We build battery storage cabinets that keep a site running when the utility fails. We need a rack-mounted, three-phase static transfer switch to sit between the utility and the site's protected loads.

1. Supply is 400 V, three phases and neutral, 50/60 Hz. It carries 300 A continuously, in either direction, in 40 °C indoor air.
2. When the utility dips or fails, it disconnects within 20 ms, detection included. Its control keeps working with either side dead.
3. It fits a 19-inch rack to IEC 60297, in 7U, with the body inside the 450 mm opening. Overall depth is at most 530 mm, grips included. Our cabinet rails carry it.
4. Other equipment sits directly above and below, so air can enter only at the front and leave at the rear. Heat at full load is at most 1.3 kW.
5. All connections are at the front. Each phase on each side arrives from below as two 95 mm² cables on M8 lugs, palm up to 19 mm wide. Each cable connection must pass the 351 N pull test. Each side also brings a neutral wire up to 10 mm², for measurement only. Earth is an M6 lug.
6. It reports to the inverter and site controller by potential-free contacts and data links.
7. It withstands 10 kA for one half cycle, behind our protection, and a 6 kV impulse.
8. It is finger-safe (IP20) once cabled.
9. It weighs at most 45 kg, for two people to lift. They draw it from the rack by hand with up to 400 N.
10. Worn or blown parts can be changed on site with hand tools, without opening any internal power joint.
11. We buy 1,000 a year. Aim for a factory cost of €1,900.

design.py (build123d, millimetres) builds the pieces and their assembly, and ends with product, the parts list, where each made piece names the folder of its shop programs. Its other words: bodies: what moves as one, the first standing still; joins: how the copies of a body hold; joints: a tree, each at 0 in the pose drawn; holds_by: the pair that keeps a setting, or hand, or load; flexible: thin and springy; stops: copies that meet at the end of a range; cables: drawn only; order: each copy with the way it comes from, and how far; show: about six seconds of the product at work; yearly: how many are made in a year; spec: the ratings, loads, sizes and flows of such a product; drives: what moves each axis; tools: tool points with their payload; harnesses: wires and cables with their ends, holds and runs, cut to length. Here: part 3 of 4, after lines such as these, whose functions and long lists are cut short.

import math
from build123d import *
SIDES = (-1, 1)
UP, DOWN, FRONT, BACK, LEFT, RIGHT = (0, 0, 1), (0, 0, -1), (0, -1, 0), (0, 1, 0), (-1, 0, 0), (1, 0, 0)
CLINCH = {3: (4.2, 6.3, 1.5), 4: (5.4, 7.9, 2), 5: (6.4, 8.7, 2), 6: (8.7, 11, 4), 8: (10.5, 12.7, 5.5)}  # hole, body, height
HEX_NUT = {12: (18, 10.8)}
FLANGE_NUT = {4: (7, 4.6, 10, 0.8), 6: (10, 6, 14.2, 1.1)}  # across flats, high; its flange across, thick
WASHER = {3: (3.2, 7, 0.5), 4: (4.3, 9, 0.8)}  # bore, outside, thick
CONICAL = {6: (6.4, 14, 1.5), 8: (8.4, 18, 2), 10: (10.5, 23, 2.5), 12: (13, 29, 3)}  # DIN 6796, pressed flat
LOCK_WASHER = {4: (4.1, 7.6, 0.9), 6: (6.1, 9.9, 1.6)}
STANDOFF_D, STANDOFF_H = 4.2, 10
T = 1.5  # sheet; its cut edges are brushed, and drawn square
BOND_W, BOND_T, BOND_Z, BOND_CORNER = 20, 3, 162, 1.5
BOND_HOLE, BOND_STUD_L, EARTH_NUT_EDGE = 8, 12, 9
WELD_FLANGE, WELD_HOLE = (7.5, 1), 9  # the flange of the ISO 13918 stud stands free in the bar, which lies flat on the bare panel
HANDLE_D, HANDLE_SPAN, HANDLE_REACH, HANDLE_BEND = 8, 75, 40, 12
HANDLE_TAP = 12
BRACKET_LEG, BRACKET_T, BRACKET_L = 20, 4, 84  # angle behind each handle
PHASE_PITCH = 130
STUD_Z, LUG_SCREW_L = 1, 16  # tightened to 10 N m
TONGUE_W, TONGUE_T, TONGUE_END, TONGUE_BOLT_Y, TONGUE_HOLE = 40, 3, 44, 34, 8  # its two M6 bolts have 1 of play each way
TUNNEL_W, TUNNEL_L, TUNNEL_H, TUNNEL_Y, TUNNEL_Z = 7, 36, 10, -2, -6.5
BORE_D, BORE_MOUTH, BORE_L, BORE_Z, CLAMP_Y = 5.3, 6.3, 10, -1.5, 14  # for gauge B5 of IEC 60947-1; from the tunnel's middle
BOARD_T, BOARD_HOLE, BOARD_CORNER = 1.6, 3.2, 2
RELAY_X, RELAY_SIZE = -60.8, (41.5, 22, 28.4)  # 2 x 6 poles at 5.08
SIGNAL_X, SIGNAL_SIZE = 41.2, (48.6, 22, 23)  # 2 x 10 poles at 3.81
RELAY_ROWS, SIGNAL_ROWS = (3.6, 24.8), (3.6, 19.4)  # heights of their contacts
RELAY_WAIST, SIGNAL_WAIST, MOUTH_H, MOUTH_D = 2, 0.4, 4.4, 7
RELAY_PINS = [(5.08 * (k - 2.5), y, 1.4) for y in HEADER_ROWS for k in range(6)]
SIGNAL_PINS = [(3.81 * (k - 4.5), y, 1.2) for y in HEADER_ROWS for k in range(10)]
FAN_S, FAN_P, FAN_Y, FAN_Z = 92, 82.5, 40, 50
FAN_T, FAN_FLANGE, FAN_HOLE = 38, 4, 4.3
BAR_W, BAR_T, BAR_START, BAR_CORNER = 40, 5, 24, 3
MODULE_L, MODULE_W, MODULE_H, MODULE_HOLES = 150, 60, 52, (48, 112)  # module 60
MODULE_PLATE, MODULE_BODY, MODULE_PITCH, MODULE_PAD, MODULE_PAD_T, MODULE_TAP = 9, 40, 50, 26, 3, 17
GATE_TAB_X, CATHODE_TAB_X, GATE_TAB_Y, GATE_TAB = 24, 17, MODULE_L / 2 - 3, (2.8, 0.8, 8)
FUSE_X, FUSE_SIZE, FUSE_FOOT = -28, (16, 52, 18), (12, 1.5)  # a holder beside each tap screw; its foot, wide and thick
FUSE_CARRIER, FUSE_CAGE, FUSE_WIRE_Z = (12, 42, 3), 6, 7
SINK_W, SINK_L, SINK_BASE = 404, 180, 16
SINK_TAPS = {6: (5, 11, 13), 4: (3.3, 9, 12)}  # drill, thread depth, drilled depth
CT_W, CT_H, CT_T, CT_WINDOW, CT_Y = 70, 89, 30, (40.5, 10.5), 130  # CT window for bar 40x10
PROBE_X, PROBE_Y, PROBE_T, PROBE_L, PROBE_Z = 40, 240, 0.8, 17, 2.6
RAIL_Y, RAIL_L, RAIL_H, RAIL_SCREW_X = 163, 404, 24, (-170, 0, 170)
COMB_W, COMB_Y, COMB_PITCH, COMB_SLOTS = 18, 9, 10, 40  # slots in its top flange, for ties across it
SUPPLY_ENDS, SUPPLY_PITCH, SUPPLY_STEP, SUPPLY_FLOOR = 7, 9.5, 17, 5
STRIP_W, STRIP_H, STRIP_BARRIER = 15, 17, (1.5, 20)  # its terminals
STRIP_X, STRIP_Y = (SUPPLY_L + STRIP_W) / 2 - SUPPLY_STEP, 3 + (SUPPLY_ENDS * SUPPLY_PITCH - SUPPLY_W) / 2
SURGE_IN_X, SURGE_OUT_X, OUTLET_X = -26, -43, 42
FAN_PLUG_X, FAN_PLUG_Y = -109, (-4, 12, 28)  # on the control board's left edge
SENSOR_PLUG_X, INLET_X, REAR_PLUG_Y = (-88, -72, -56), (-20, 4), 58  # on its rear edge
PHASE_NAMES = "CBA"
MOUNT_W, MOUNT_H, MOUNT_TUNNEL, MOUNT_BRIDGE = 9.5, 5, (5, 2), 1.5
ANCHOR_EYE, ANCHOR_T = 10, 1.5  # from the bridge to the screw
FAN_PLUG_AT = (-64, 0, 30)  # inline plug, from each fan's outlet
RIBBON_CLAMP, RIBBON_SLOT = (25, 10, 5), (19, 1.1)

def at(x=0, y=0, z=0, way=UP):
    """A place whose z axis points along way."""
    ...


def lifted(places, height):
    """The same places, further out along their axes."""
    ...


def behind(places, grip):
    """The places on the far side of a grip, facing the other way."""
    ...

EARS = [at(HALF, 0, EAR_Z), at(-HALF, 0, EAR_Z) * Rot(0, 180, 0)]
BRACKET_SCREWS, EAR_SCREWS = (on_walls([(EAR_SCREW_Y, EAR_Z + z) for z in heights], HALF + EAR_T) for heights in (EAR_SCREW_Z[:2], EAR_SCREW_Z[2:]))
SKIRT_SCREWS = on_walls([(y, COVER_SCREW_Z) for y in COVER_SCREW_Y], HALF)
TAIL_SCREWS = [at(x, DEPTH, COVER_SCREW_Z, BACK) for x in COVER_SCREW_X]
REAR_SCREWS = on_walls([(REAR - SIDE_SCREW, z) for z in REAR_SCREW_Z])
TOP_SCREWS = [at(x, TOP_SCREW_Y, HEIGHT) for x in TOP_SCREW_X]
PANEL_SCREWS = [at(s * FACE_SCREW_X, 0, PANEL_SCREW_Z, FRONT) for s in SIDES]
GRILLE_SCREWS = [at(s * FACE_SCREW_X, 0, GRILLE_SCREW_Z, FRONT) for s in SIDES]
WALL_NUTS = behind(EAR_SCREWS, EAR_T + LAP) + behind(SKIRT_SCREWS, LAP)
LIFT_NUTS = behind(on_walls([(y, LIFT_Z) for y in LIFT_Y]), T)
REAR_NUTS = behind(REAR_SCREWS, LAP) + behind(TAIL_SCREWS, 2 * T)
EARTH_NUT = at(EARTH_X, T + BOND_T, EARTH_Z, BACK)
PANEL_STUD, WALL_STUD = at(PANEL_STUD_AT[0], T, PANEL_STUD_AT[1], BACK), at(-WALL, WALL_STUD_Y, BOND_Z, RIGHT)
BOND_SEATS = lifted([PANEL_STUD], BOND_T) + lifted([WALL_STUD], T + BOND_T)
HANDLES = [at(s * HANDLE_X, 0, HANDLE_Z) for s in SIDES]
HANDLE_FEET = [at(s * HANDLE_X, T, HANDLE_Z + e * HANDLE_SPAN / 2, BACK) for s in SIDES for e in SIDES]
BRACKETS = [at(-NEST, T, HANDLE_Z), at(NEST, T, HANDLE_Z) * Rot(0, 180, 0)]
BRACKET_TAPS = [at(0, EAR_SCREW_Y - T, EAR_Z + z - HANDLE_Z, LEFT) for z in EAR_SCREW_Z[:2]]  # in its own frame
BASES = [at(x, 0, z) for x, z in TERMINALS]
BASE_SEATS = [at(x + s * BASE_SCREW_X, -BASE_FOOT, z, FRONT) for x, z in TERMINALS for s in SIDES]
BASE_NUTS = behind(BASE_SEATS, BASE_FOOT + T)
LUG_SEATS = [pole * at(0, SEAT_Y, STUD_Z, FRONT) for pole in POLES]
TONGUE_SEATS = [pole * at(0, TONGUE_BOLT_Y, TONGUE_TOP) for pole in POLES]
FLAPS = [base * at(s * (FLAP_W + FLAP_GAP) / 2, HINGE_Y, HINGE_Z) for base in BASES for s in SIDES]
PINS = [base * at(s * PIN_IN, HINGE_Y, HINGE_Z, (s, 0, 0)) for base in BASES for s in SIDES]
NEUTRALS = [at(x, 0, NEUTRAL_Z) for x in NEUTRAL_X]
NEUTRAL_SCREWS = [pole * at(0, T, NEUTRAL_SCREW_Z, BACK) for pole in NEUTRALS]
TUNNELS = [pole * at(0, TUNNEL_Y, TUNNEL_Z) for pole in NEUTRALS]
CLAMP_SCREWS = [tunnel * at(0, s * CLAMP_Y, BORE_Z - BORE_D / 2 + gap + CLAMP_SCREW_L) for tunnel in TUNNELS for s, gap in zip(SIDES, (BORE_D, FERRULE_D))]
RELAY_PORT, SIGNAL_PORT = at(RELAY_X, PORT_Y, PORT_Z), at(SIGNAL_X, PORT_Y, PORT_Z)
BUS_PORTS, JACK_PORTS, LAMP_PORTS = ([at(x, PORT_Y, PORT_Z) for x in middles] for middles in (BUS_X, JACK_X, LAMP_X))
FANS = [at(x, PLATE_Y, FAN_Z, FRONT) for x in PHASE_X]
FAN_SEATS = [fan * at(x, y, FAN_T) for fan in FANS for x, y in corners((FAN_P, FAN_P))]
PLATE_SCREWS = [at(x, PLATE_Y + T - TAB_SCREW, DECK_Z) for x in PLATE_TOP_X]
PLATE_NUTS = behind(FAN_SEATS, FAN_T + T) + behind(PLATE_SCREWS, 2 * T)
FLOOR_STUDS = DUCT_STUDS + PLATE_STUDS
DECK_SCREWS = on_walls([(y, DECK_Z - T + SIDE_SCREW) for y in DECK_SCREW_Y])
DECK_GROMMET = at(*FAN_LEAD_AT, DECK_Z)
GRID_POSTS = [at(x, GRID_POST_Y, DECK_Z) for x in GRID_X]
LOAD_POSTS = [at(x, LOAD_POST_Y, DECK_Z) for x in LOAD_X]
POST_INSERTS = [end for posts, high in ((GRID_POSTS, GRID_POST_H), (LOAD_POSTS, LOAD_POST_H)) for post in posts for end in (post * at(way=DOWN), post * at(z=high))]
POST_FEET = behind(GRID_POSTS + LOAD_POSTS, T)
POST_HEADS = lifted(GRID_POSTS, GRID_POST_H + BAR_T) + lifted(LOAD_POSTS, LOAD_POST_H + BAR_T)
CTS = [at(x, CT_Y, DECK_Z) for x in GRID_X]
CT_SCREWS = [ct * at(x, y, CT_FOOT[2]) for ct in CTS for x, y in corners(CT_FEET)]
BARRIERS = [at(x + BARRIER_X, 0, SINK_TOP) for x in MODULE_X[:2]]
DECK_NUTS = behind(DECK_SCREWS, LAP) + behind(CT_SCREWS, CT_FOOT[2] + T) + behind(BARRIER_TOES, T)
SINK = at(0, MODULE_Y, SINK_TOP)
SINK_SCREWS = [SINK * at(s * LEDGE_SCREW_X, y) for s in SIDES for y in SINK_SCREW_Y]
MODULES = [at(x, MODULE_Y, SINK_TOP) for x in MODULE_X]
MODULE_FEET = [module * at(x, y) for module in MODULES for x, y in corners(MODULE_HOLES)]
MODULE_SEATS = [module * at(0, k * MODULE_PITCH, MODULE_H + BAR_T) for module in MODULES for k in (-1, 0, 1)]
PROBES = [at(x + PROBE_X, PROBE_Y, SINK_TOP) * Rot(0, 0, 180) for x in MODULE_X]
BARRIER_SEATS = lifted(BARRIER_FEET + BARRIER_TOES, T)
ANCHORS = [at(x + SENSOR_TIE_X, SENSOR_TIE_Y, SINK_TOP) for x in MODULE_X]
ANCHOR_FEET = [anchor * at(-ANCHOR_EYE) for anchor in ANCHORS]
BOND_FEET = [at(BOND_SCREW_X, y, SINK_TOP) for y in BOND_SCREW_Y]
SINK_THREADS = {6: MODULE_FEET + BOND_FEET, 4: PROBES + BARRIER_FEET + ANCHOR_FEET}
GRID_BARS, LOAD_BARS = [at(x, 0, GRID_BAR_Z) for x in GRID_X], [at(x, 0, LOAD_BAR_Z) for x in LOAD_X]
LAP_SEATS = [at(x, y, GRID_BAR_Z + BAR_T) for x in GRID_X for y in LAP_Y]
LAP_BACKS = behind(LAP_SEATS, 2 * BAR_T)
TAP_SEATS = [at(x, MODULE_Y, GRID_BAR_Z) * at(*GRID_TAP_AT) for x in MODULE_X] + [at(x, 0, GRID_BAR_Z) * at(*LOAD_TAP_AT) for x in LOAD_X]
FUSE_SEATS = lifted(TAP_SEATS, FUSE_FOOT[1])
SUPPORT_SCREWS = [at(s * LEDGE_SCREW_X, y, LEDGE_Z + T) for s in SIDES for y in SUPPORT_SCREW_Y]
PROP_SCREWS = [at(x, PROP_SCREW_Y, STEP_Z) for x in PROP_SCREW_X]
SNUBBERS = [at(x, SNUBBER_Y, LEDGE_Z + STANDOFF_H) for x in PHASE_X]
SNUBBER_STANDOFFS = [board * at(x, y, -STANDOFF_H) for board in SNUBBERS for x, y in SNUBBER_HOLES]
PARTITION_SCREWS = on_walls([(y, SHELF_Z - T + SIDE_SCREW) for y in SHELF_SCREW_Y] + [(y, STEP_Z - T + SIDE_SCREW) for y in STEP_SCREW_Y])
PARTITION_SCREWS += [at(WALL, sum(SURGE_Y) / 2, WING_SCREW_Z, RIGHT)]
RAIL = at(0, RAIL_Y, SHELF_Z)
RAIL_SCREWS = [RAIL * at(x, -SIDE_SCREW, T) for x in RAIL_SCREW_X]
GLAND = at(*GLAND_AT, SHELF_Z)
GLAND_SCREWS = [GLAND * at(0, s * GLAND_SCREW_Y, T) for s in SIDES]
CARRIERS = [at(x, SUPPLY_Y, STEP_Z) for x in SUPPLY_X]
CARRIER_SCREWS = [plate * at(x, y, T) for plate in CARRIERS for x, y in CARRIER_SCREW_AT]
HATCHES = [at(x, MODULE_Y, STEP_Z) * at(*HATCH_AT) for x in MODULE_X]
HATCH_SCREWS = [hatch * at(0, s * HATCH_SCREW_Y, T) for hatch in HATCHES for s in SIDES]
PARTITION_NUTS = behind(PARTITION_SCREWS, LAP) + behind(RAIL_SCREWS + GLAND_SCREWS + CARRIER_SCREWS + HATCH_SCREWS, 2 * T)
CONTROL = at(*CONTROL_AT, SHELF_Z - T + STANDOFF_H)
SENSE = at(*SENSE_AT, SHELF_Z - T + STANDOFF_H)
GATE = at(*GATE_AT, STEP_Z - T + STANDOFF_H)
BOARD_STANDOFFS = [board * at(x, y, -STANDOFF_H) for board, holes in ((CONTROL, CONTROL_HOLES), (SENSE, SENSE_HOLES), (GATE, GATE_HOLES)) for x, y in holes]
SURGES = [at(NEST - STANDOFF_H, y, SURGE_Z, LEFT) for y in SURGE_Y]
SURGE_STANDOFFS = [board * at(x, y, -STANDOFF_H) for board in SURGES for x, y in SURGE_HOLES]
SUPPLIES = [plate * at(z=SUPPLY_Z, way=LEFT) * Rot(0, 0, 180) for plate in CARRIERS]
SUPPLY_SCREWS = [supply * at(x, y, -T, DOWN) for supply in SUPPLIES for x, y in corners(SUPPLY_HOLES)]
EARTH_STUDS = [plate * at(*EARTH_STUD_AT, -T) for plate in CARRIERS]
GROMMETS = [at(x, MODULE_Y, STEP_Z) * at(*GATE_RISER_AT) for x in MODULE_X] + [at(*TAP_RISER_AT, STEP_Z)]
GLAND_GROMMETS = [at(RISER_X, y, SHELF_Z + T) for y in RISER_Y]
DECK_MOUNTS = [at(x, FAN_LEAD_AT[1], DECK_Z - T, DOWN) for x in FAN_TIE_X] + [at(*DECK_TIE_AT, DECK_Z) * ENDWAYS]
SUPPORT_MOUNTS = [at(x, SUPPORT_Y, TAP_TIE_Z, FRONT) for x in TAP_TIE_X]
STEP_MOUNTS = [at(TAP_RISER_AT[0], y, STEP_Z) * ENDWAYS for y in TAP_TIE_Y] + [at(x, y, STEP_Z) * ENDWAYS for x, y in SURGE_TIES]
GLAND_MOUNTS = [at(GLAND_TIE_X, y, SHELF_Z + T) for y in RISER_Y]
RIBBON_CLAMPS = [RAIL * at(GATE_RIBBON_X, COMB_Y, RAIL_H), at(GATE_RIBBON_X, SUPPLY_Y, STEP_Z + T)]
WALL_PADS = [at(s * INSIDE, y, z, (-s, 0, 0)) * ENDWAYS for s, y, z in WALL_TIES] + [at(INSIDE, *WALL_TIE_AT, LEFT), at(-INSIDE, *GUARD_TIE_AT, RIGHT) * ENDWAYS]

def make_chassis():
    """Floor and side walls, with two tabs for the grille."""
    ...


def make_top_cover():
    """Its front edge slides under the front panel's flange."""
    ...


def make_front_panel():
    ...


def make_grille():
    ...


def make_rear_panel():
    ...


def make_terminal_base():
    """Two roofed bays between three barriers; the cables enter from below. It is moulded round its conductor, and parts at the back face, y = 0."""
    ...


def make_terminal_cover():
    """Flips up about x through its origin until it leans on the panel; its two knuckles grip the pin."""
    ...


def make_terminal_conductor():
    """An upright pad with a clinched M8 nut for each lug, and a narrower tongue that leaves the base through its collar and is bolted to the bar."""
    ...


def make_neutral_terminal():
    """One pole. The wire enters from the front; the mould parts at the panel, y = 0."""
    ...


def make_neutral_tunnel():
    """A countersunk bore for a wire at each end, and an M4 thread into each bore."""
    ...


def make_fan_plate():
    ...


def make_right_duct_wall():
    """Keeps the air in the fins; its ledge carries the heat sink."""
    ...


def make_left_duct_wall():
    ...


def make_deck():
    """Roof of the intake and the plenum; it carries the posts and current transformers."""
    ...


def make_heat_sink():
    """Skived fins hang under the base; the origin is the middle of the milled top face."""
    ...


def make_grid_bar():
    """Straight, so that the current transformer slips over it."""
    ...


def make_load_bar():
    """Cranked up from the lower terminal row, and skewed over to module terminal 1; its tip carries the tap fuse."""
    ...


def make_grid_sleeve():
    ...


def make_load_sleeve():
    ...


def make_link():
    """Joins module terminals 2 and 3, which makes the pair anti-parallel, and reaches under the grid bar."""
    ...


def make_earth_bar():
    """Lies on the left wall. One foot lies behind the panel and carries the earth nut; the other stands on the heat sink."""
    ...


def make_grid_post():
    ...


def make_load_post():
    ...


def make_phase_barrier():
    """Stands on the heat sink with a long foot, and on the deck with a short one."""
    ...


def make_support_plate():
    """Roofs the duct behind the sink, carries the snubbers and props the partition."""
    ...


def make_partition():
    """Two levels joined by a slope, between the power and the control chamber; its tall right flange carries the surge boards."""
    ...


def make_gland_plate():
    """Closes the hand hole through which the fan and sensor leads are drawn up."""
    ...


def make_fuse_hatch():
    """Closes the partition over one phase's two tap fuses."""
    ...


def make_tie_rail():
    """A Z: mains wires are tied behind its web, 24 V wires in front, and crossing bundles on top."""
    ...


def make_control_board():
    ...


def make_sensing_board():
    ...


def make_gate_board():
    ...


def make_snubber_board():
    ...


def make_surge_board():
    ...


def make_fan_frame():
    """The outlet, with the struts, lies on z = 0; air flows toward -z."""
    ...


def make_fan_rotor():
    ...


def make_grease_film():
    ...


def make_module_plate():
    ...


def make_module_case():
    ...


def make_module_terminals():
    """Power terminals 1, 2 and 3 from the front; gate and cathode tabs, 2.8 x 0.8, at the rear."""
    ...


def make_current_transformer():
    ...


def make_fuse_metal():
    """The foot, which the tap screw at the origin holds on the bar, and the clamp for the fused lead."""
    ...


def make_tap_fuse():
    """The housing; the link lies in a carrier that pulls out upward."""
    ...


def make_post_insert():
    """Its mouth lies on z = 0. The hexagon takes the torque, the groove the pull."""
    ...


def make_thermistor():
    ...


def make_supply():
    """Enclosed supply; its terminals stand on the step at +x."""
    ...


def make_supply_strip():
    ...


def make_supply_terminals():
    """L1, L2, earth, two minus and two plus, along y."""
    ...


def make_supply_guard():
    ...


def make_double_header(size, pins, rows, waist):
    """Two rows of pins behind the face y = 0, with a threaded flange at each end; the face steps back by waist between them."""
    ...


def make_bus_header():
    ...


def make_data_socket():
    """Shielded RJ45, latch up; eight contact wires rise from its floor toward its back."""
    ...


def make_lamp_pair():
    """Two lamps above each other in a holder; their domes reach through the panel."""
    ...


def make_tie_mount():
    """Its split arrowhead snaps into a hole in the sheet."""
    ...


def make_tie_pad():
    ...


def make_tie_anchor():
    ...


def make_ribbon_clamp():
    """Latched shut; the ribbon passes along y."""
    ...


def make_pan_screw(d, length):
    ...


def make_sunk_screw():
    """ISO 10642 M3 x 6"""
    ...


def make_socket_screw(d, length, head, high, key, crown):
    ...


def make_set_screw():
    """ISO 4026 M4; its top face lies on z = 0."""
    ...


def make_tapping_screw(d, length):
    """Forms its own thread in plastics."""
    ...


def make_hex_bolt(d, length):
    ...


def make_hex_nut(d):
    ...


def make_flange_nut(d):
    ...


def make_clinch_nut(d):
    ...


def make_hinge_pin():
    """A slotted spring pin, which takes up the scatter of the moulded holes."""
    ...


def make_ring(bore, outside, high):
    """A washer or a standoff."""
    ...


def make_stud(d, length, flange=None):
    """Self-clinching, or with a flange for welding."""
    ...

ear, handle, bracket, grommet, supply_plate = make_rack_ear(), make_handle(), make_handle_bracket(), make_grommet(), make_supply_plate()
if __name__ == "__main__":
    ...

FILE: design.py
    base, flap, conductor = make_terminal_base(), make_terminal_cover(), make_terminal_conductor()
    neutral, tunnel, set_screw, tapping_screw = make_neutral_terminal(), make_neutral_tunnel(), make_set_screw(), make_tapping_screw(2.5, 10)
    fan_frame, fan_rotor = make_fan_frame(), make_fan_rotor()
    module_plate, module_case, module_terminals = make_module_plate(), make_module_case(), make_module_terminals()
    grid_bar, load_bar, link, barrier = make_grid_bar(), make_load_bar(), make_link(), make_phase_barrier()
    grid_sleeve, load_sleeve, grease = make_grid_sleeve(), make_load_sleeve(), make_grease_film()
    grid_post, load_post, insert = make_grid_post(), make_load_post(), make_post_insert()
    transformer, thermistor, snubber = make_current_transformer(), make_thermistor(), make_snubber_board()
    tap_fuse, fuse_metal, hatch, surge = make_tap_fuse(), make_fuse_metal(), make_fuse_hatch(), make_surge_board()
    supply, supply_strip, supply_terminals, supply_guard = make_supply(), make_supply_strip(), make_supply_terminals(), make_supply_guard()
    bus_header, data_socket, lamp_pair = make_bus_header(), make_data_socket(), make_lamp_pair()
    pan = {size: make_pan_screw(*size) for size in ((3, 4), (3, 6), (4, 6), (4, 8), (4, 10), (4, 16), (4, 20), (4, 45), (5, 20))}
    bolt = {size: make_hex_bolt(*size) for size in ((6, 12), (6, 14), (6, 16), (10, 25), (12, 30))}
    clinch = {d: make_clinch_nut(d) for d in CLINCH}
    nut = {d: make_hex_nut(d) for d in HEX_NUT}
    flange_nut = {d: make_flange_nut(d) for d in FLANGE_NUT}
    conical = {d: make_ring(*size) for d, size in CONICAL.items()}
    lock = {d: make_ring(*size) for d, size in LOCK_WASHER.items()}
    washer = {d: make_ring(*size) for d, size in WASHER.items()}
    standoff, mount, anchor, pad = make_ring(3, STANDOFF_D, STANDOFF_H), make_tie_mount(), make_tie_anchor(), make_tie_pad()
    sunk, stud, pin, ribbon_clamp = make_sunk_screw(), make_stud(4, 12), make_hinge_pin(), make_ribbon_clamp()
    lug_screw, module_screw = make_socket_screw(8, LUG_SCREW_L, 14, 4.4, 5, 3.7), make_socket_screw(6, 20, 10, 6, 5, 0.5)

    assembly = Compound(children=[
        Location() * make_chassis(),  # Chassis-1
        Location() * make_top_cover(),  # Top cover-1
        Location() * make_front_panel(),  # Front panel-1
        Location() * make_grille(),  # Grille-1
        Location() * make_rear_panel(),  # Rear panel-1
        *[place * ear for place in EARS],  # Rack ear
        *[place * handle for place in HANDLES],  # Handle
        *[place * bracket for place in BRACKETS],  # Handle bracket
        *[place * lock[4] for place in lifted(HANDLE_FEET, BRACKET_T)],  # Handle washer
        *[place * pan[4, 16] for place in lifted(HANDLE_FEET, BRACKET_T + LOCK_WASHER[4][2])],  # Handle screw
        *[place * pan[4, 10] for place in BRACKET_SCREWS],  # Bracket screw
        *[place * pan[4, 8] for place in EAR_SCREWS],  # Ear screw
        *[place * pan[4, 6] for place in SKIRT_SCREWS + TAIL_SCREWS],  # Cover screw
        *[place * pan[4, 6] for place in REAR_SCREWS],  # Rear screw
        *[place * sunk for place in TOP_SCREWS],  # Top screw
        *[place * sunk for place in PANEL_SCREWS],  # Panel screw
        *[place * sunk for place in GRILLE_SCREWS],  # Grille screw
        *[place * clinch[4] for place in WALL_NUTS],  # Wall nut
        *[place * clinch[6] for place in LIFT_NUTS],  # Lifting nut
        *[place * clinch[4] for place in REAR_NUTS],  # Rear nut
        *[place * clinch[3] for place in behind(TOP_SCREWS, 2 * T)],  # Top nut
        *[place * clinch[3] for place in behind(PANEL_SCREWS, 2 * T)],  # Panel nut
        *[place * clinch[3] for place in behind(GRILLE_SCREWS, 2 * T)],  # Grille nut
        Location() * make_earth_bar(),  # Earth bar-1
        EARTH_NUT * clinch[6],  # Earth nut-1
        PANEL_STUD * make_stud(6, BOND_STUD_L, WELD_FLANGE),  # Panel earth stud-1
        WALL_STUD * make_stud(6, BOND_STUD_L),  # Wall earth stud-1
        *[place * flange_nut[6] for place in BOND_SEATS],  # Bond nut
        *[place * conical[6] for place in lifted(BOND_FEET, BOND_T)],  # Bond washer
        *[place * bolt[6, 14] for place in lifted(BOND_FEET, BOND_T + CONICAL[6][2])],  # Bond bolt

        *[place * base for place in BASES],  # Terminal base
        *[place * flap for place in FLAPS],  # Terminal cover
        *[place * pin for place in PINS],  # Hinge pin
        *[place * conductor for place in BASES],  # Terminal conductor
        *[place * clinch[8] for place in behind(LUG_SEATS, TONGUE_T)],  # Lug nut
        *[place * conical[8] for place in LUG_SEATS],  # Lug washer
        *[place * lug_screw for place in lifted(LUG_SEATS, CONICAL[8][2])],  # Lug screw
        *[place * washer[4] for place in BASE_SEATS],  # Base washer
        *[place * lock[4] for place in lifted(BASE_SEATS, WASHER[4][2])],  # Base lock washer
        *[place * pan[4, 20] for place in lifted(BASE_SEATS, WASHER[4][2] + LOCK_WASHER[4][2])],  # Base screw
        *[place * clinch[4] for place in BASE_NUTS],  # Base nut
        *[place * neutral for place in NEUTRALS],  # Neutral terminal
        *[place * tunnel for place in TUNNELS],  # Neutral tunnel
        *[place * set_screw for place in CLAMP_SCREWS],  # Tunnel screw
        *[place * tapping_screw for place in NEUTRAL_SCREWS],  # Neutral screw

        Location() * make_fan_plate(),  # Fan plate-1
        *[place * fan_frame for place in FANS],  # Fan frame
        *[place * fan_rotor for place in FANS],  # Fan rotor
        *[place * washer[4] for place in FAN_SEATS],  # Fan washer
        *[place * lock[4] for place in lifted(FAN_SEATS, WASHER[4][2])],  # Fan lock washer
        *[place * pan[4, 45] for place in lifted(FAN_SEATS, WASHER[4][2] + LOCK_WASHER[4][2])],  # Fan screw
        *[place * clinch[4] for place in PLATE_NUTS],  # Plate nut
        *[place * pan[4, 6] for place in PLATE_SCREWS],  # Plate screw
        Location() * make_left_duct_wall(),  # Left duct wall-1
        Location() * make_right_duct_wall(),  # Right duct wall-1
        *[place * stud for place in FLOOR_STUDS],  # Floor stud
        *[place * flange_nut[4] for place in lifted(FLOOR_STUDS, 2 * T)],  # Floor nut
        Location() * make_deck(),  # Deck-1
        *[place * clinch[4] for place in DECK_NUTS],  # Deck nut
        *[place * pan[4, 6] for place in DECK_SCREWS],  # Deck screw
        DECK_GROMMET * grommet,  # Deck grommet-1
        *[place * mount for place in DECK_MOUNTS],  # Deck tie mount

        SINK * make_heat_sink(),  # Heat sink-1
        *[place * pan[5, 20] for place in SINK_SCREWS],  # Sink screw
        *[place * clinch[5] for place in behind(SINK_SCREWS, SINK_BASE + T)],  # Sink nut
        *[place * grease for place in MODULES],  # Thermal grease
        *[place * module_plate for place in MODULES],  # Thyristor plate
        *[place * module_case for place in MODULES],  # Thyristor case
        *[place * module_terminals for place in MODULES],  # Thyristor terminals
        *[place * lock[6] for place in lifted(MODULE_FEET, MODULE_PLATE)],  # Module washer
        *[place * module_screw for place in lifted(MODULE_FEET, MODULE_PLATE + LOCK_WASHER[6][2])],  # Module screw
        *[place * thermistor for place in PROBES],  # Thermistor
        *[place * pan[4, 8] for place in lifted(PROBES, PROBE_T)],  # Probe screw
        *[place * anchor for place in ANCHORS],  # Tie anchor
        *[place * pan[4, 8] for place in lifted(ANCHOR_FEET, ANCHOR_T)],  # Anchor screw
        *[place * grid_bar for place in GRID_BARS],  # Grid bar
        *[place * grid_sleeve for place in GRID_BARS],  # Grid sleeve
        *[place * load_bar for place in LOAD_BARS],  # Load bar
        *[place * load_sleeve for place in LOAD_BARS],  # Load sleeve
        *[place * link for place in lifted(MODULES, MODULE_H)],  # Link
        *[place * conical[10] for place in MODULE_SEATS],  # Pole washer
        *[place * bolt[10, 25] for place in lifted(MODULE_SEATS, CONICAL[10][2])],  # Pole bolt
        *[place * conical[12] for place in LAP_SEATS],  # Lap washer
        *[place * bolt[12, 30] for place in lifted(LAP_SEATS, CONICAL[12][2])],  # Lap bolt
        *[place * conical[12] for place in LAP_BACKS],  # Lap nut washer
        *[place * nut[12] for place in lifted(LAP_BACKS, CONICAL[12][2])],  # Lap nut
        *[place * conical[6] for place in TONGUE_SEATS],  # Tongue washer
        *[place * bolt[6, 16] for place in lifted(TONGUE_SEATS, CONICAL[6][2])],  # Tongue bolt
        *[place * clinch[6] for place in behind(TONGUE_SEATS, TONGUE_T + BAR_T)],  # Bar nut
        *[place * tap_fuse for place in TAP_SEATS],  # Tap fuse
        *[place * fuse_metal for place in TAP_SEATS],  # Tap fuse terminals
        *[place * washer[4] for place in FUSE_SEATS],  # Sense washer
        *[place * lock[4] for place in lifted(FUSE_SEATS, WASHER[4][2])],  # Sense lock washer
        *[place * pan[4, 8] for place in lifted(FUSE_SEATS, WASHER[4][2] + LOCK_WASHER[4][2])],  # Sense screw
        *[place * grid_post for place in GRID_POSTS],  # Grid post
        *[place * load_post for place in LOAD_POSTS],  # Load post
        *[place * insert for place in POST_INSERTS],  # Post insert
        *[place * conical[6] for place in POST_FEET],  # Post foot washer
        *[place * bolt[6, 12] for place in lifted(POST_FEET, CONICAL[6][2])],  # Post foot bolt
        *[place * conical[6] for place in POST_HEADS],  # Post washer
        *[place * bolt[6, 16] for place in lifted(POST_HEADS, CONICAL[6][2])],  # Post bolt

        *[place * transformer for place in CTS],  # Current transformer
        *[place * pan[4, 8] for place in CT_SCREWS],  # Transformer screw
        *[place * barrier for place in BARRIERS],  # Phase barrier
        *[place * washer[4] for place in BARRIER_SEATS],  # Barrier washer
        *[place * pan[4, 8] for place in lifted(BARRIER_SEATS, WASHER[4][2])],  # Barrier screw

        Location() * make_support_plate(),  # Support plate-1
        *[place * pan[4, 6] for place in SUPPORT_SCREWS],  # Support screw
        *[place * clinch[4] for place in behind(SUPPORT_SCREWS, 2 * T)],  # Ledge nut
        *[place * pan[4, 6] for place in PROP_SCREWS],  # Step screw
        *[place * clinch[4] for place in behind(PROP_SCREWS, 2 * T)],  # Support nut
        *[place * mount for place in SUPPORT_MOUNTS],  # Support tie mount
        *[place * snubber for place in SNUBBERS],  # Snubber board
        *[place * standoff for place in SNUBBER_STANDOFFS],  # Snubber standoff
        *[place * pan[3, 6] for place in lifted(SNUBBER_STANDOFFS, STANDOFF_H + BOARD_T)],  # Snubber screw
        *[place * pad for place in WALL_PADS],  # Wall tie mount
        Location() * make_partition(),  # Partition-1
        *[place * pan[4, 6] for place in PARTITION_SCREWS],  # Partition screw
        *[place * clinch[4] for place in PARTITION_NUTS],  # Partition nut
        *[place * grommet for place in GROMMETS],  # Grommet
        *[place * mount for place in STEP_MOUNTS],  # Partition tie mount
        GLAND * make_gland_plate(),  # Gland plate-1
        *[place * grommet for place in GLAND_GROMMETS],  # Gland grommet
        *[place * mount for place in GLAND_MOUNTS],  # Gland tie mount
        *[place * pan[4, 6] for place in GLAND_SCREWS],  # Gland screw
        *[place * hatch for place in HATCHES],  # Fuse hatch
        *[place * pan[4, 6] for place in HATCH_SCREWS],  # Hatch screw
        RAIL * make_tie_rail(),  # Tie rail-1
        *[place * pan[4, 6] for place in RAIL_SCREWS],  # Rail screw
        *[place * stud for place in EARTH_STUDS],  # Earth stud
        *[place * flange_nut[4] for place in lifted(EARTH_STUDS, T)],  # Earth stud nut
        *[place * supply_plate for place in CARRIERS],  # Supply plate
        *[place * pan[4, 6] for place in CARRIER_SCREWS],  # Supply plate screw
        *[place * supply for place in SUPPLIES],  # Auxiliary supply
        *[place * supply_strip for place in SUPPLIES],  # Supply terminal strip
        *[place * supply_terminals for place in SUPPLIES],  # Supply terminals
        *[place * supply_guard for place in SUPPLIES],  # Supply terminal guard
        *[place * washer[3] for place in SUPPLY_SCREWS],  # Supply washer
        *[place * pan[3, 4] for place in lifted(SUPPLY_SCREWS, WASHER[3][2])],  # Supply screw
        CONTROL * make_control_board(),  # Control board-1
        SENSE * make_sensing_board(),  # Sensing board-1
        GATE * make_gate_board(),  # Gate board-1
        *[place * standoff for place in BOARD_STANDOFFS],  # Board standoff
        *[place * pan[3, 6] for place in lifted(BOARD_STANDOFFS, STANDOFF_H + BOARD_T)],  # Board screw
        *[place * surge for place in SURGES],  # Surge board
        *[place * standoff for place in SURGE_STANDOFFS],  # Surge standoff
        *[place * pan[3, 6] for place in lifted(SURGE_STANDOFFS, STANDOFF_H + BOARD_T)],  # Surge screw
        *[place * ribbon_clamp for place in RIBBON_CLAMPS],  # Ribbon clamp
        RELAY_PORT * make_double_header(RELAY_SIZE, RELAY_PINS, RELAY_ROWS, RELAY_WAIST),  # Relay header-1
        SIGNAL_PORT * make_double_header(SIGNAL_SIZE, SIGNAL_PINS, SIGNAL_ROWS, SIGNAL_WAIST),  # Signal header-1
        *[place * bus_header for place in BUS_PORTS],  # Bus header
        *[place * data_socket for place in JACK_PORTS],  # Data socket
        *[place * lamp_pair for place in LAMP_PORTS],  # Lamp pair
    ])


# ---- The product
def copies(piece, count, first=1):
    return [f"{piece}-{k}" for k in range(first, first + count)]


def put(names, way=UP, travel=40):
    return {"put": [names] if isinstance(names, str) else names, "from": list(way), "travel": travel}


def fit(piece, places, first=1, travel=30, sense=1):
    """Steps that bring fasteners in along their own axes."""
    ways = {}
    for name, place in zip(copies(piece, len(places), first), places):
        ways.setdefault(tuple(sense * round(v) for v in place.z_axis.direction), []).append(name)
    return [put(names, way, travel) for way, names in ways.items()]


def group(name, first, *steps):
    return {"group": name, "steps": [{"put": [first]}, *steps]}


def pressed(sheet, piece, count, first=1):
    return [[name, sheet, "press"] for name in copies(piece, count, first)]


def made(folder, material, finish):
    return {"folder": folder, "material": material, "finish": finish}


def bought(name, material, finish, grams):
    return {"bought": name, "material": material, "finish": finish, "grams": grams}


def tapped(d, places, depth):
    pitch = {3: 0.5, 4: 0.7, 6: 1, 8: 1.25, 10: 1.5}[d]
    return [{"male": False, "d": d, "pitch": pitch, "from": list(p.position), "to": list((p * Pos(0, 0, -depth)).position)} for p in places]


def terminal_steps(k):
    pair = 2 * k - 1
    return [group(f"terminal {k}", f"Terminal base-{k}", put(f"Terminal conductor-{k}", FRONT, 80),  # the base is moulded round it
                  put(copies("Lug nut", 2, pair), BACK), *[put(copies(piece, 2, pair), FRONT) for piece in ("Lug washer", "Lug screw")],
                  *[put(cover, FRONT) for cover in copies("Terminal cover", 2, pair)], *fit("Hinge pin", PINS[:2], pair)),
            put(f"@terminal {k}", FRONT, 80)]


def supply_steps(k):
    unit = [f"{piece}-{k}" for piece in ("Auxiliary supply", "Supply terminal strip", "Supply terminals", "Supply terminal guard")]
    return group(f"supply {k}", f"Supply plate-{k}", put(unit, LEFT), *[put(copies(piece, 4, 4 * k - 3), RIGHT) for piece in ("Supply washer", "Supply screw")])


def phase_steps(k):
    pair = 2 * k - 1
    return [group(f"load bar {k}", f"Load bar-{k}", {"put": [f"Load sleeve-{k}"], "in_place": "threaded"}, put(copies("Bar nut", 2, 6 + pair), DOWN)),
            put(f"@load bar {k}", UP, 250),
            group(f"grid bar {k}", f"Grid bar-{k}", {"put": [f"Grid sleeve-{k}"], "in_place": "threaded"},
                  put(f"Current transformer-{k}", FRONT, 160), put(copies("Bar nut", 2, pair), DOWN), put(f"Link-{k}", DOWN),
                  put(copies("Lap washer", 2, pair)), put(copies("Lap bolt", 2, pair)), put(copies("Lap nut washer", 2, pair), DOWN), put(copies("Lap nut", 2, pair), DOWN)),
            put(f"@grid bar {k}", UP, 250)]


# ---- Harnesses: in a run, a number is a free length and a point is where the fitter leads the wires
# A ring lug lies under its washer or nut, which is drawn down on the seat
def spot(place, x=0, y=0, z=0):
    return [round(v, 2) for v in (place * Pos(x, y, z)).position]


def plug(board, ref, **words):
    return {"board": board, "ref": ref} | words


def end(on, by, place, out, **words):
    return {"on": on, "by": by, "at": place, "out": out} | words


def tie(piece, places, k, bundle):
    """A tie round a bundle of that diameter on the k-th copy of a mount."""
    return {"tie": f"{piece}-{k}", "at": spot(places[k - 1], z=MOUNT_H + bundle / 2), "along": [round(v) for v in places[k - 1].x_axis.direction]}


def over_rail(x, bundle):
    return {"tie": "Tie rail-1", "at": spot(RAIL, x, COMB_Y, RAIL_H + bundle / 2), "along": BACK}


def along_rail(x, side, bundle):
    return {"tie": "Tie rail-1", "at": spot(RAIL, x, side * (T + bundle) / 2 - T / 2, RAIL_H / 2), "along": RIGHT}


def clamped(k):
    return {"by": f"Ribbon clamp-{k}", "at": spot(RIBBON_CLAMPS[k - 1], z=RIBBON_CLAMP[2] / 2), "along": BACK, "row": RIGHT}


def supply_end(k, **screws):
    """Forks under the named screws of a supply, counted from below."""
    pins = {name: spot(SUPPLIES[k - 1], STRIP_X, STRIP_Y + (n - (SUPPLY_ENDS + 1) / 2) * SUPPLY_PITCH, STRIP_H) for name, n in screws.items()}
    return end(f"Supply terminals-{k}", "fork M3.5", [sum(v) / len(pins) for v in zip(*pins.values())], FRONT, row=LEFT, pins=pins)


def fuse_end(k):
    return end(f"Tap fuse terminals-{k}", "ferrule", spot(TAP_SEATS[k - 1], FUSE_X, FUSE_SIZE[1] / 2, FUSE_WIRE_Z), BACK)


def snubber_leads(k):
    module, wire = MODULES[k - 1], f"1.5 mm2 600 V silicone {PHASE_COLOURS[k - 1]}"
    return {"name": f"Snubber leads {PHASE_NAMES[k - 1]}", "after": f"Tap fuse-{k + 3}",
            "ends": {"board": plug(f"Snubber board-{k}", "J1", keyed="coding keys"), "grid": fuse_end(k) | {"after": "Sense screw-6"}, "load": fuse_end(k + 3)},
            "runs": [{"via": ["grid", 102, spot(module, -33, 71, 68), spot(module, -35, 105, 58), "board"], "dressed": True},
                     ["load", 150, spot(module, -36, 50, 64), spot(module, -39, 105, 52), "board"]],
            "wires": [["LOAD", "load.1", "board.1", wire, 1.2], ["GRID", "grid.1", "board.2", wire, 1.2]]}


def gate_leads(k, n):
    """The twisted pair of thyristor n in module k."""
    module, s, name = MODULES[k - 1], SIDES[n - 1], f"{PHASE_NAMES[k - 1]}{n}"
    gate, middle, cathode = (spot(module, s * x, GATE_TAB_Y, MODULE_BODY + 1) for x in (GATE_TAB_X, (GATE_TAB_X + CATHODE_TAB_X) / 2, CATHODE_TAB_X))
    return {"name": f"Gate leads {name}", "after": "Wall tie mount-4",
            "ends": {"board": plug("Gate board-1", f"J{2 * k - 2 + n}", keyed="by length and colour") | DRAWN_UP,
                     "tabs": end(f"Thyristor terminals-{k}", "spade 2.8", middle, UP, row=RIGHT, pins={"G": gate, "K": cathode})},
            "runs": [{"via": ["tabs", 125, *[spot(GROMMETS[k - 1], 3 * s, 0, z) for z in (-8, 15)], spot(GROMMETS[k - 1], 4 * s, 14, 42), "board"], "cover": "twisted"}],
            "wires": [[f"G_{name}", "board.1", "tabs.G", f"0.5 mm2 600 V silicone {('yellow', 'white')[n - 1]}", 0.6],
                      [f"K_{name}", "board.2", "tabs.K", "0.5 mm2 600 V silicone red", 0.6]]}


def voltage_taps():
    riser, (load, grid) = GROMMETS[-1], SURGES
    coded = {"keyed": "coding keys", "fitted_in_place": True} | DRAWN_UP
    return {"name": "Voltage taps", "after": "Wall tie mount-4",
            "ends": {**{f"snubber {phase}": plug(f"Snubber board-{k}", "J2", keyed="coding keys") for k, phase in enumerate(PHASE_NAMES, 1)},
                     **{side: plug(f"Surge board-{n}", "J1", **coded) for n, side in enumerate(FEEDS, 1)}},
            "holds": {**{f"rear {k}": tie("Support tie mount", SUPPORT_MOUNTS, k, d) for k, d in enumerate((5.5, 5.5, 6.8, 6.8), 1)},
                      **{f"step {k}": tie("Partition tie mount", STEP_MOUNTS, k, d) | DRAWN_UP for k, d in enumerate((8.2, 5.9), 1)},
                      "lower wall": tie("Wall tie mount", WALL_PADS, 3, 5.5)},
            "runs": [["snubber C", 90, "rear 1", 67, "rear 2", 67, "rear 3", 57, "rear 4", 145, spot(riser, -12, 10, -20), spot(riser, -2, 0, 0), spot(riser, 0, -18, 18),
                      "step 1", 47, "step 2", 105, spot(load, -8, 45, 17), spot(load, -18, 24, 44), "LOAD"],
                     ["snubber B", 90, "rear 3"], ["snubber A", 55, "lower wall", 125, spot(riser, 4, 0, -10), spot(riser, 3, 0, 8), spot(riser, 3, -18, 22), "step 1"],
                     ["step 1", 110, spot(grid, -58, 38, 26), spot(grid, -40, 24, 46), spot(grid, SURGE_IN_X, 10, 46), "GRID"]],
            "wires": [[f"{side}>{phase}", f"snubber {phase}.{n}", f"{side}.{4 - k}", f"0.75 mm2 600 V {PHASE_COLOURS[k - 1]}", 1.2]
                      for k, phase in enumerate(PHASE_NAMES, 1) for n, side in enumerate(FEEDS, 1)]}


def sensing_leads():
    """Each neutral goes to the sensing board's plug and on, from a twin ferrule, to its surge board."""
    load, grid = SURGES
    ends, wires = {}, []
    for n, side in enumerate(FEEDS, 1):
        ends |= {side: plug("Sensing board-1", f"J{n}", keyed="coding keys"), f"{side} surge": plug(f"Surge board-{n}", "J2", keyed="coding keys"),
                 f"{side} neutral": end(f"Neutral tunnel-{n}", "ferrule", spot(TUNNELS[n - 1], 0, TUNNEL_L / 2, BORE_Z), BACK)}
        wires += [[f"{phase}>{side}_{phase}", f"{side} surge.{4 - k}", f"{side}.{4 - k}", f"0.75 mm2 600 V {PHASE_COLOURS[k - 1]}", 0.01] for k, phase in enumerate(PHASE_NAMES, 1)]
        wires += [[net, start, f"{side}.4", "0.75 mm2 600 V blue", 1.2] for net, start in ((f"{side}_N", f"{side} neutral.1"), (f"N>{side}_N", f"{side} surge.4"))]
    return {"name": "Sensing leads", "after": "Gland screw-2", "ends": ends, "wires": wires,
            "holds": {"step": tie("Partition tie mount", STEP_MOUNTS, 3, 6.8), "rail": over_rail(150, 9.4), "wall": tie("Wall tie mount", WALL_PADS, 4, 6.8)},
            "runs": [["LOAD surge", 55, "rail"], ["GRID surge", 105, spot(grid, -56, 8, 48), spot(grid, -72, 36, 38), "step", 112, spot(load, -24, 45, 32), spot(load, -50, 20, 52), "rail"],
                     ["rail", 110, spot(SENSE, 10, 56, 50), "GRID"], ["rail", 140, spot(SENSE, 0, 45, 56), spot(SENSE, 34, 32, 58), "wall", 80, spot(SENSE, 38, -28, 58), "LOAD"],
                     ["LOAD neutral", 110, spot(SENSE, 8, -22, 58), spot(SENSE, 30, -35, 60), "LOAD"], ["GRID neutral", 115, spot(SENSE, 24, 20, 45), "GRID"]]}


def supply_feeds():
    """The load side's supply takes phases A and C, the grid side's B and C."""
    load, grid = SURGES
    ends, wires = {}, []
    for n, side in enumerate(FEEDS, 1):
        ends |= {side: plug(f"Surge board-{n}", "J3", keyed="coding keys"), f"{side} supply": supply_end(n, L1=1, L2=2)}
        wires += [[PHASE_NAMES[-n], f"{side}.{n}", f"{side} supply.L1", f"0.75 mm2 600 V {PHASE_COLOURS[-n]}", 1.2],
                  [f"FUSED_C>{side}_FEED", f"{side}.3", f"{side} supply.L2", f"0.75 mm2 600 V {PHASE_COLOURS[0]}", 1.2]]
    return {"name": "Supply feeds", "after": "Board screw-1", "ends": ends, "wires": wires,
            "holds": {**{f"step {k}": tie("Partition tie mount", STEP_MOUNTS, k + 3, d) for k, d in enumerate((5.5, 6.8), 1)},
                      **{f"web {k}": along_rail(x, 1, d) for k, (x, d) in enumerate(((120, 6.8), (80, 6.8), (0, 5.5), (-40, 5.5)), 1)}},
            "runs": [["GRID", 135, spot(grid, 25, 2, 56), spot(grid, -15, 20, 58), "step 1", 87, "step 2", 80, spot(RAIL, 142, 22, -2),
                      "web 1", 42, "web 2", 82, "web 3", 42, "web 4", 105, "LOAD supply"],
                     ["LOAD", 120, spot(load, 30, 6, 60), spot(load, 0, 38, 62), "step 2"], ["web 2", 95, "GRID supply"]]}


def supply_earth(n):
    return {"name": f"Supply earth {n}", "after": "Supply plate screw-1",
            "ends": {"supply": supply_end(n, PE=3), "stud": end(f"Earth stud-{n}", "ring M4", spot(EARTH_STUDS[n - 1], z=T), RIGHT, row=UP)},
            "runs": [["supply", 55, "stud"]], "wires": [["PE", "supply.PE", "stud.1", "1.5 mm2 green-yellow"]]}


def supply_output(n):
    holds, way = (({"rail": over_rail(-110, 4.8), "web": along_rail(-80, -1, 4.8)}, [60, spot(RAIL, -104, -16, 20), "web", 100, spot(RAIL, -45, -8, 14), spot(RAIL, -25, -24, 38)]),
                  ({"rail": over_rail(20, 4.8)}, [65, spot(RAIL, 10, -25, 40)]))[n - 1]
    return {"name": f"Supply output {n}", "after": "Board screw-1",
            "ends": {"supply": supply_end(n, minus=5, plus=6), "board": plug("Control board-1", f"J{n}", keyed="by length")},
            "holds": holds, "runs": [{"via": ["supply", 29, "rail", *way, "board"], "cover": "twisted"}],
            "wires": [[f"+24V_{FEEDS[n - 1]}", "supply.plus", "board.1", "AWG18 red", 4.5], ["GND", "supply.minus", "board.2", "AWG18 black", 4.5]]}


def ribbon(name, nets, ref, board, far_ref, way, via, holds):
    return {"name": name, "after": "Board screw-1",
            "ends": {"control": plug("Control board-1", ref, exit=way), "far": plug(board, far_ref, exit=[-v for v in way])},
            "holds": holds, "runs": [["control", *via, "far"]],
            "cables": [{"kind": f"ribbon {len(nets)}-way", "from": "control", "to": "far", "cores": [[net, str(k), str(k), "grey", 0.2] for k, net in enumerate(nets, 1)]}]}


def fan_plug(k, out, mate):
    return {"by": "JST SM 4", "at": spot(FANS[k - 1], *FAN_PLUG_AT), "out": out, "row": BACK, "mates": mate}


def fan_tail(k):
    """A fan's own leads. With the unit drawn from its rack and the grille off, they part and the fan comes out to the front."""
    fan, (x, _, z) = FANS[k - 1], FAN_PLUG_AT
    return {"name": f"Fan tail {k}", "after": "Plate screw-1",
            "ends": {"fan": end(f"Fan frame-{k}", "lead", spot(fan, -FAN_S / 2, 0, 2 * FAN_FLANGE), LEFT, row=UP, pitch=1.5),
                     "plug": fan_plug(k, DOWN, f"Fan leads.fan {k}")},
            "runs": [["fan", 75, spot(fan, x, -18, 2 * FAN_FLANGE), spot(fan, x, -30, z - 10), "plug"]],
            "wires": [[net.format(k), f"fan.{n}", f"plug.{n}", f"AWG24 {colour}", amps] for n, (net, colour, amps) in enumerate(FAN_CORES, 1)]}


def fan_leads():
    riser = GLAND_GROMMETS[0]
    sleeved = (["fan 3", 50, "deck 4", 66, "deck 3", 66, "deck 2", 66, "deck 1", 65, spot(DECK_GROMMET, 14, 0, -24), "join"],
               ["fan 2", 50, "deck 2"], ["fan 1", 40, "join"],
               ["join", 46, spot(DECK_GROMMET, -2, 0, 2), "guard", 52, "wall", 106, spot(riser, z=-8), spot(riser, 16, 0, 20), "gland"])
    return {"name": "Fan leads", "after": "Wall tie mount-4",
            "ends": {**{f"fan {k}": fan_plug(k, UP, f"Fan tail {k}.plug") for k in PHASES},
                     **{f"board {k}": plug("Control board-1", f"J{k + 2}", keyed="numbered sleeves") | DRAWN_UP for k in PHASES}},
            "holds": {**{f"deck {k}": tie("Deck tie mount", DECK_MOUNTS, k, d) for k, d in enumerate((5.4, 5.4, 4, 4), 1)},
                      "join": {"at": spot(DECK_GROMMET, z=-10), "along": UP}, "guard": tie("Wall tie mount", WALL_PADS, 5, 6.4),
                      "wall": tie("Wall tie mount", WALL_PADS, 1, 6.4), "gland": tie("Gland tie mount", GLAND_MOUNTS, 1, 6.4) | DRAWN_UP},
            "runs": [*[{"via": via, "cover": "sleeve"} for via in sleeved],
                     *[["gland", free, spot(CONTROL, FAN_PLUG_X - 12, y - 4, 22), f"board {k}"] for k, y, free in zip(PHASES, FAN_PLUG_Y, (60, 65, 80))]],
            "wires": [[net.format(k), f"fan {k}.{n}", f"board {k}.{n}", f"AWG24 {colour}", amps] for k in PHASES for n, (net, colour, amps) in enumerate(FAN_CORES, 1)]}


def sensor_leads():
    riser = GLAND_GROMMETS[1]
    ends, runs, wires = {}, [], []
    for k, phase in enumerate(PHASE_NAMES, 1):
        coil, probe, board = (f"{name} {phase}" for name in ("coil", "probe", "board"))
        ends |= {coil: end(f"Current transformer-{k}", "lead", spot(CTS[k - 1], 0, CT_T / 2, 10), BACK, row=RIGHT, pitch=1.5),
                 probe: end(f"Thermistor-{k}", "lead", spot(PROBES[k - 1], 0, PROBE_L, PROBE_Z), FRONT, row=RIGHT, pitch=1.5),
                 board: plug("Control board-1", f"J{k + 5}", keyed="by length") | DRAWN_UP}
        runs += [{"via": [coil, 60, f"sink {k}"], "cover": "twisted"}, {"via": [probe, 80, f"sink {k}"], "cover": "twisted"},
                 ["gland", 60 + 20 * k, spot(CONTROL, SENSOR_PLUG_X[k - 1] - 14, REAR_PLUG_Y - 4, 18 + 4 * k), board]]
        cores = ((f"CT_{phase}", f"{coil}.1", "white"), ("VMID", f"{coil}.2", "black"), (f"NTC_{phase}", f"{probe}.1", "orange"), ("GND", f"{probe}.2", "grey"))
        wires += [[net, lead, f"{board}.{n}", f"AWG24 600 V PTFE {colour}", 0.1] for n, (net, lead, colour) in enumerate(cores, 1)]
    return {"name": "Sensor leads", "after": "Wall tie mount-4", "ends": ends, "wires": wires,
            "holds": {**{f"sink {k}": tie("Tie anchor", ANCHORS, k, d) for k, d in enumerate((4.2, 3.4, 2.4), 1)}, "deck": tie("Deck tie mount", DECK_MOUNTS, 5, 4.8),
                      "wall": tie("Wall tie mount", WALL_PADS, 2, 4.8), "gland": tie("Gland tie mount", GLAND_MOUNTS, 2, 4.8) | DRAWN_UP},
            "runs": [["sink 3", 131, spot(ANCHORS[1], PHASE_PITCH / 2, -4, 9), "sink 2", 131, spot(ANCHORS[0], PHASE_PITCH / 2, -4, 9), "sink 1", 85, "deck"],
                     {"via": ["deck", 95, spot(riser, -12, 2, -95), "wall", 106, spot(riser, z=-8), spot(riser, 16, 0, 20), "gland"], "cover": "sleeve"}, *runs]}


DRAWN_UP = {"after": "Gland screw-2"}  # these ends lie coiled in the power chamber until the partition is in
FAN_CORES = (("GND", "black", 0.8), ("FAN{}_24V", "red", 0.8), ("FAN{}_TACHO", "yellow", 0.01), ("FAN{}_PWM", "blue", 0.01))
PHASE_COLOURS, FEEDS = ("grey", "black", "brown"), ("LOAD", "GRID")
GALVANISED, COPPER, FR4 = ("galvanised steel DX51D", "zinc steel"), ("copper ETP", "tin"), ("FR4", "green plastic")
FAN = "axial fan 92 x 92 x 38 with brushless motor, 24 V 19 W, 200 m3/h, ball bearings, tachometer"
THYRISTOR = "dual thyristor module 60 mm, 1600 V 500 A, loss 330 W"
COIL = "current transformer 400/0.1, window 40.5 x 10.5, with feet, leads and a built-in 6.8 V clamp against an open circuit"
TAP_FUSE = "fused voltage tap for a busbar, foot for M4, 690 V, with a 10 x 38 fuse link 6 A time-lag, breaking 100 kA"
SUPPLY = "switch-mode power supply 180 to 550 V AC in, one or two phases, 24 V 4.5 A out, 108 W, 129 x 97 x 38, with covered barrier terminals"
GREEN, PALE_GREY, DARK_GREY = "#8fd694 plastic", "#9ba0a6 plastic", "#58595b paint"
PHASES, DUCT_WALLS = (1, 2, 3), ("Left duct wall-1", "Right duct wall-1")
PORTS = ["Relay header-1", "Signal header-1", *copies("Bus header", 2), *copies("Data socket", 3), *copies("Lamp pair", 2)]
FEED_THROUGHS, COVERS = range(1, len(BASES) + 1), range(1, len(FLAPS) + 1)
POSTS = copies("Grid post", 3) + copies("Load post", 3)
TIE_MOUNTS = {"Deck tie mount": ("Deck-1", DECK_MOUNTS), "Support tie mount": ("Support plate-1", SUPPORT_MOUNTS),
              "Partition tie mount": ("Partition-1", STEP_MOUNTS), "Gland tie mount": ("Gland plate-1", GLAND_MOUNTS)}
STANDARD = {
    "ISO7045 M3x4": ["Supply screw"],
    "ISO7045 M3x6": ["Board screw", "Snubber screw", "Surge screw"],
    "ISO7045 M4x6": ["Cover screw", "Rear screw", "Plate screw", "Deck screw", "Support screw", "Step screw", "Partition screw", "Rail screw", "Gland screw",
                     "Supply plate screw", "Hatch screw"],
    "ISO7045 M4x8": ["Ear screw", "Probe screw", "Sense screw", "Transformer screw", "Barrier screw", "Anchor screw"],
    "ISO7045 M4x10": ["Bracket screw"],
    "ISO7045 M4x16": ["Handle screw"],
    "ISO7045 M4x20": ["Base screw"],
    "ISO7045 M4x45": ["Fan screw"],
    "ISO7045 M5x20": ["Sink screw"],
    "ISO10642 M3x6": ["Top screw", "Panel screw", "Grille screw"],
    "ISO4026 M4x10": ["Tunnel screw"],
    "TAPPING 2.5x10": ["Neutral screw"],
    "ISO4762 M6x20": ["Module screw"],
    "ISO7380 M8x16": ["Lug screw"],
    "ISO4017 M6x12": ["Post foot bolt"],
    "ISO4017 M6x14": ["Bond bolt"],
    "ISO4017 M6x16": ["Tongue bolt", "Post bolt"],
    "ISO4017 M10x25": ["Pole bolt"],
    "ISO4017 M12x30": ["Lap bolt"],
    "ISO4032 M12": ["Lap nut"],
    "ISO7089 M3": ["Supply washer"],
    "ISO7089 M4": ["Base washer", "Fan washer", "Sense washer", "Barrier washer"],
    "CLINCH M3": ["Top nut", "Panel nut", "Grille nut"],
    "CLINCH M4": ["Wall nut", "Rear nut", "Base nut", "Plate nut", "Deck nut", "Ledge nut", "Support nut", "Partition nut"],
    "CLINCH M5": ["Sink nut"],
    "CLINCH M6": ["Earth nut", "Bar nut", "Lifting nut"],
    "STANDOFF M3x10": ["Board standoff", "Snubber standoff", "Surge standoff"],
    "STUD M4x12": ["Floor stud", "Earth stud"],
    "STUD M6x12": ["Wall earth stud"],
}
SPRING_WASHERS = {
    ("spring lock washer M4, DIN 127 B, 4.1 x 7.6 x 0.9", 0.2): ["Handle washer", "Base lock washer", "Fan lock washer", "Sense lock washer"],
    ("spring lock washer M6, DIN 7980, square section, 6.1 x 9.9 x 1.6", 0.6): ["Module washer"],
    ("conical washer M6, DIN 6796", 1.4): ["Tongue washer", "Post washer", "Post foot washer", "Bond washer"],
    ("conical washer M8, DIN 6796", 3.1): ["Lug washer"],
    ("conical washer M10, DIN 6796", 6.5): ["Pole washer"],
    ("conical washer M12, DIN 6796", 12): ["Lap washer", "Lap nut washer"],
}
FLANGE_NUTS = {(4, 1.5): ["Floor nut", "Earth stud nut"], (6, 3.8): ["Bond nut"]}  # by thread and grams

product = {
    "name": "Rack-mount static transfer switch, 400 V 300 A",
    "yearly": 1000,
    "pieces": {
        "Chassis": made("chassis", *GALVANISED),
        "Top cover": made("top_cover", GALVANISED[0], "#f0f0f0 paint"),
        "Rear panel": made("rear_panel", *GALVANISED),
        "Front panel": made("front_panel", "steel DC01", DARK_GREY),
        "Grille": made("grille", GALVANISED[0], DARK_GREY),
        "Rack ear": made("rack_ear", GALVANISED[0], DARK_GREY),
        "Handle": made("handle", "stainless steel 304", "polished stainless steel") | {"threads": tapped(4, [at(0, 0, s * HANDLE_SPAN / 2, BACK) for s in SIDES], HANDLE_TAP)},
        "Handle bracket": made("handle_bracket", "mild steel S235", "zinc steel") | {"threads": tapped(4, BRACKET_TAPS, BRACKET_T)},
        "Terminal base": made("terminal_base", "PBT-GF30 V0", "black plastic"),
        "Terminal cover": made("terminal_cover", "PC V0", "#7d7d7d plastic"),
        "Terminal conductor": made("terminal_conductor", *COPPER),
        "Neutral terminal": made("neutral_terminal", "PA6 V0", PALE_GREY),
        "Neutral tunnel": made("neutral_tunnel", "brass C360", "nickel") | {"threads": tapped(4, [at(0, s * CLAMP_Y, TUNNEL_H / 2) for s in SIDES], TUNNEL_H / 2 - BORE_Z)},
        "Fan plate": made("fan_plate", *GALVANISED),
        "Left duct wall": made("left_duct_wall", *GALVANISED),
        "Right duct wall": made("right_duct_wall", *GALVANISED),
        "Deck": made("deck", *GALVANISED),
        "Heat sink": made("heat_sink", "aluminium 6063-T6", "aluminium")
        | {"threads": [t for d, feet in SINK_THREADS.items() for t in tapped(d, [SINK.inverse() * foot for foot in feet], SINK_TAPS[d][1])]},
        "Grid bar": made("grid_bar", *COPPER),
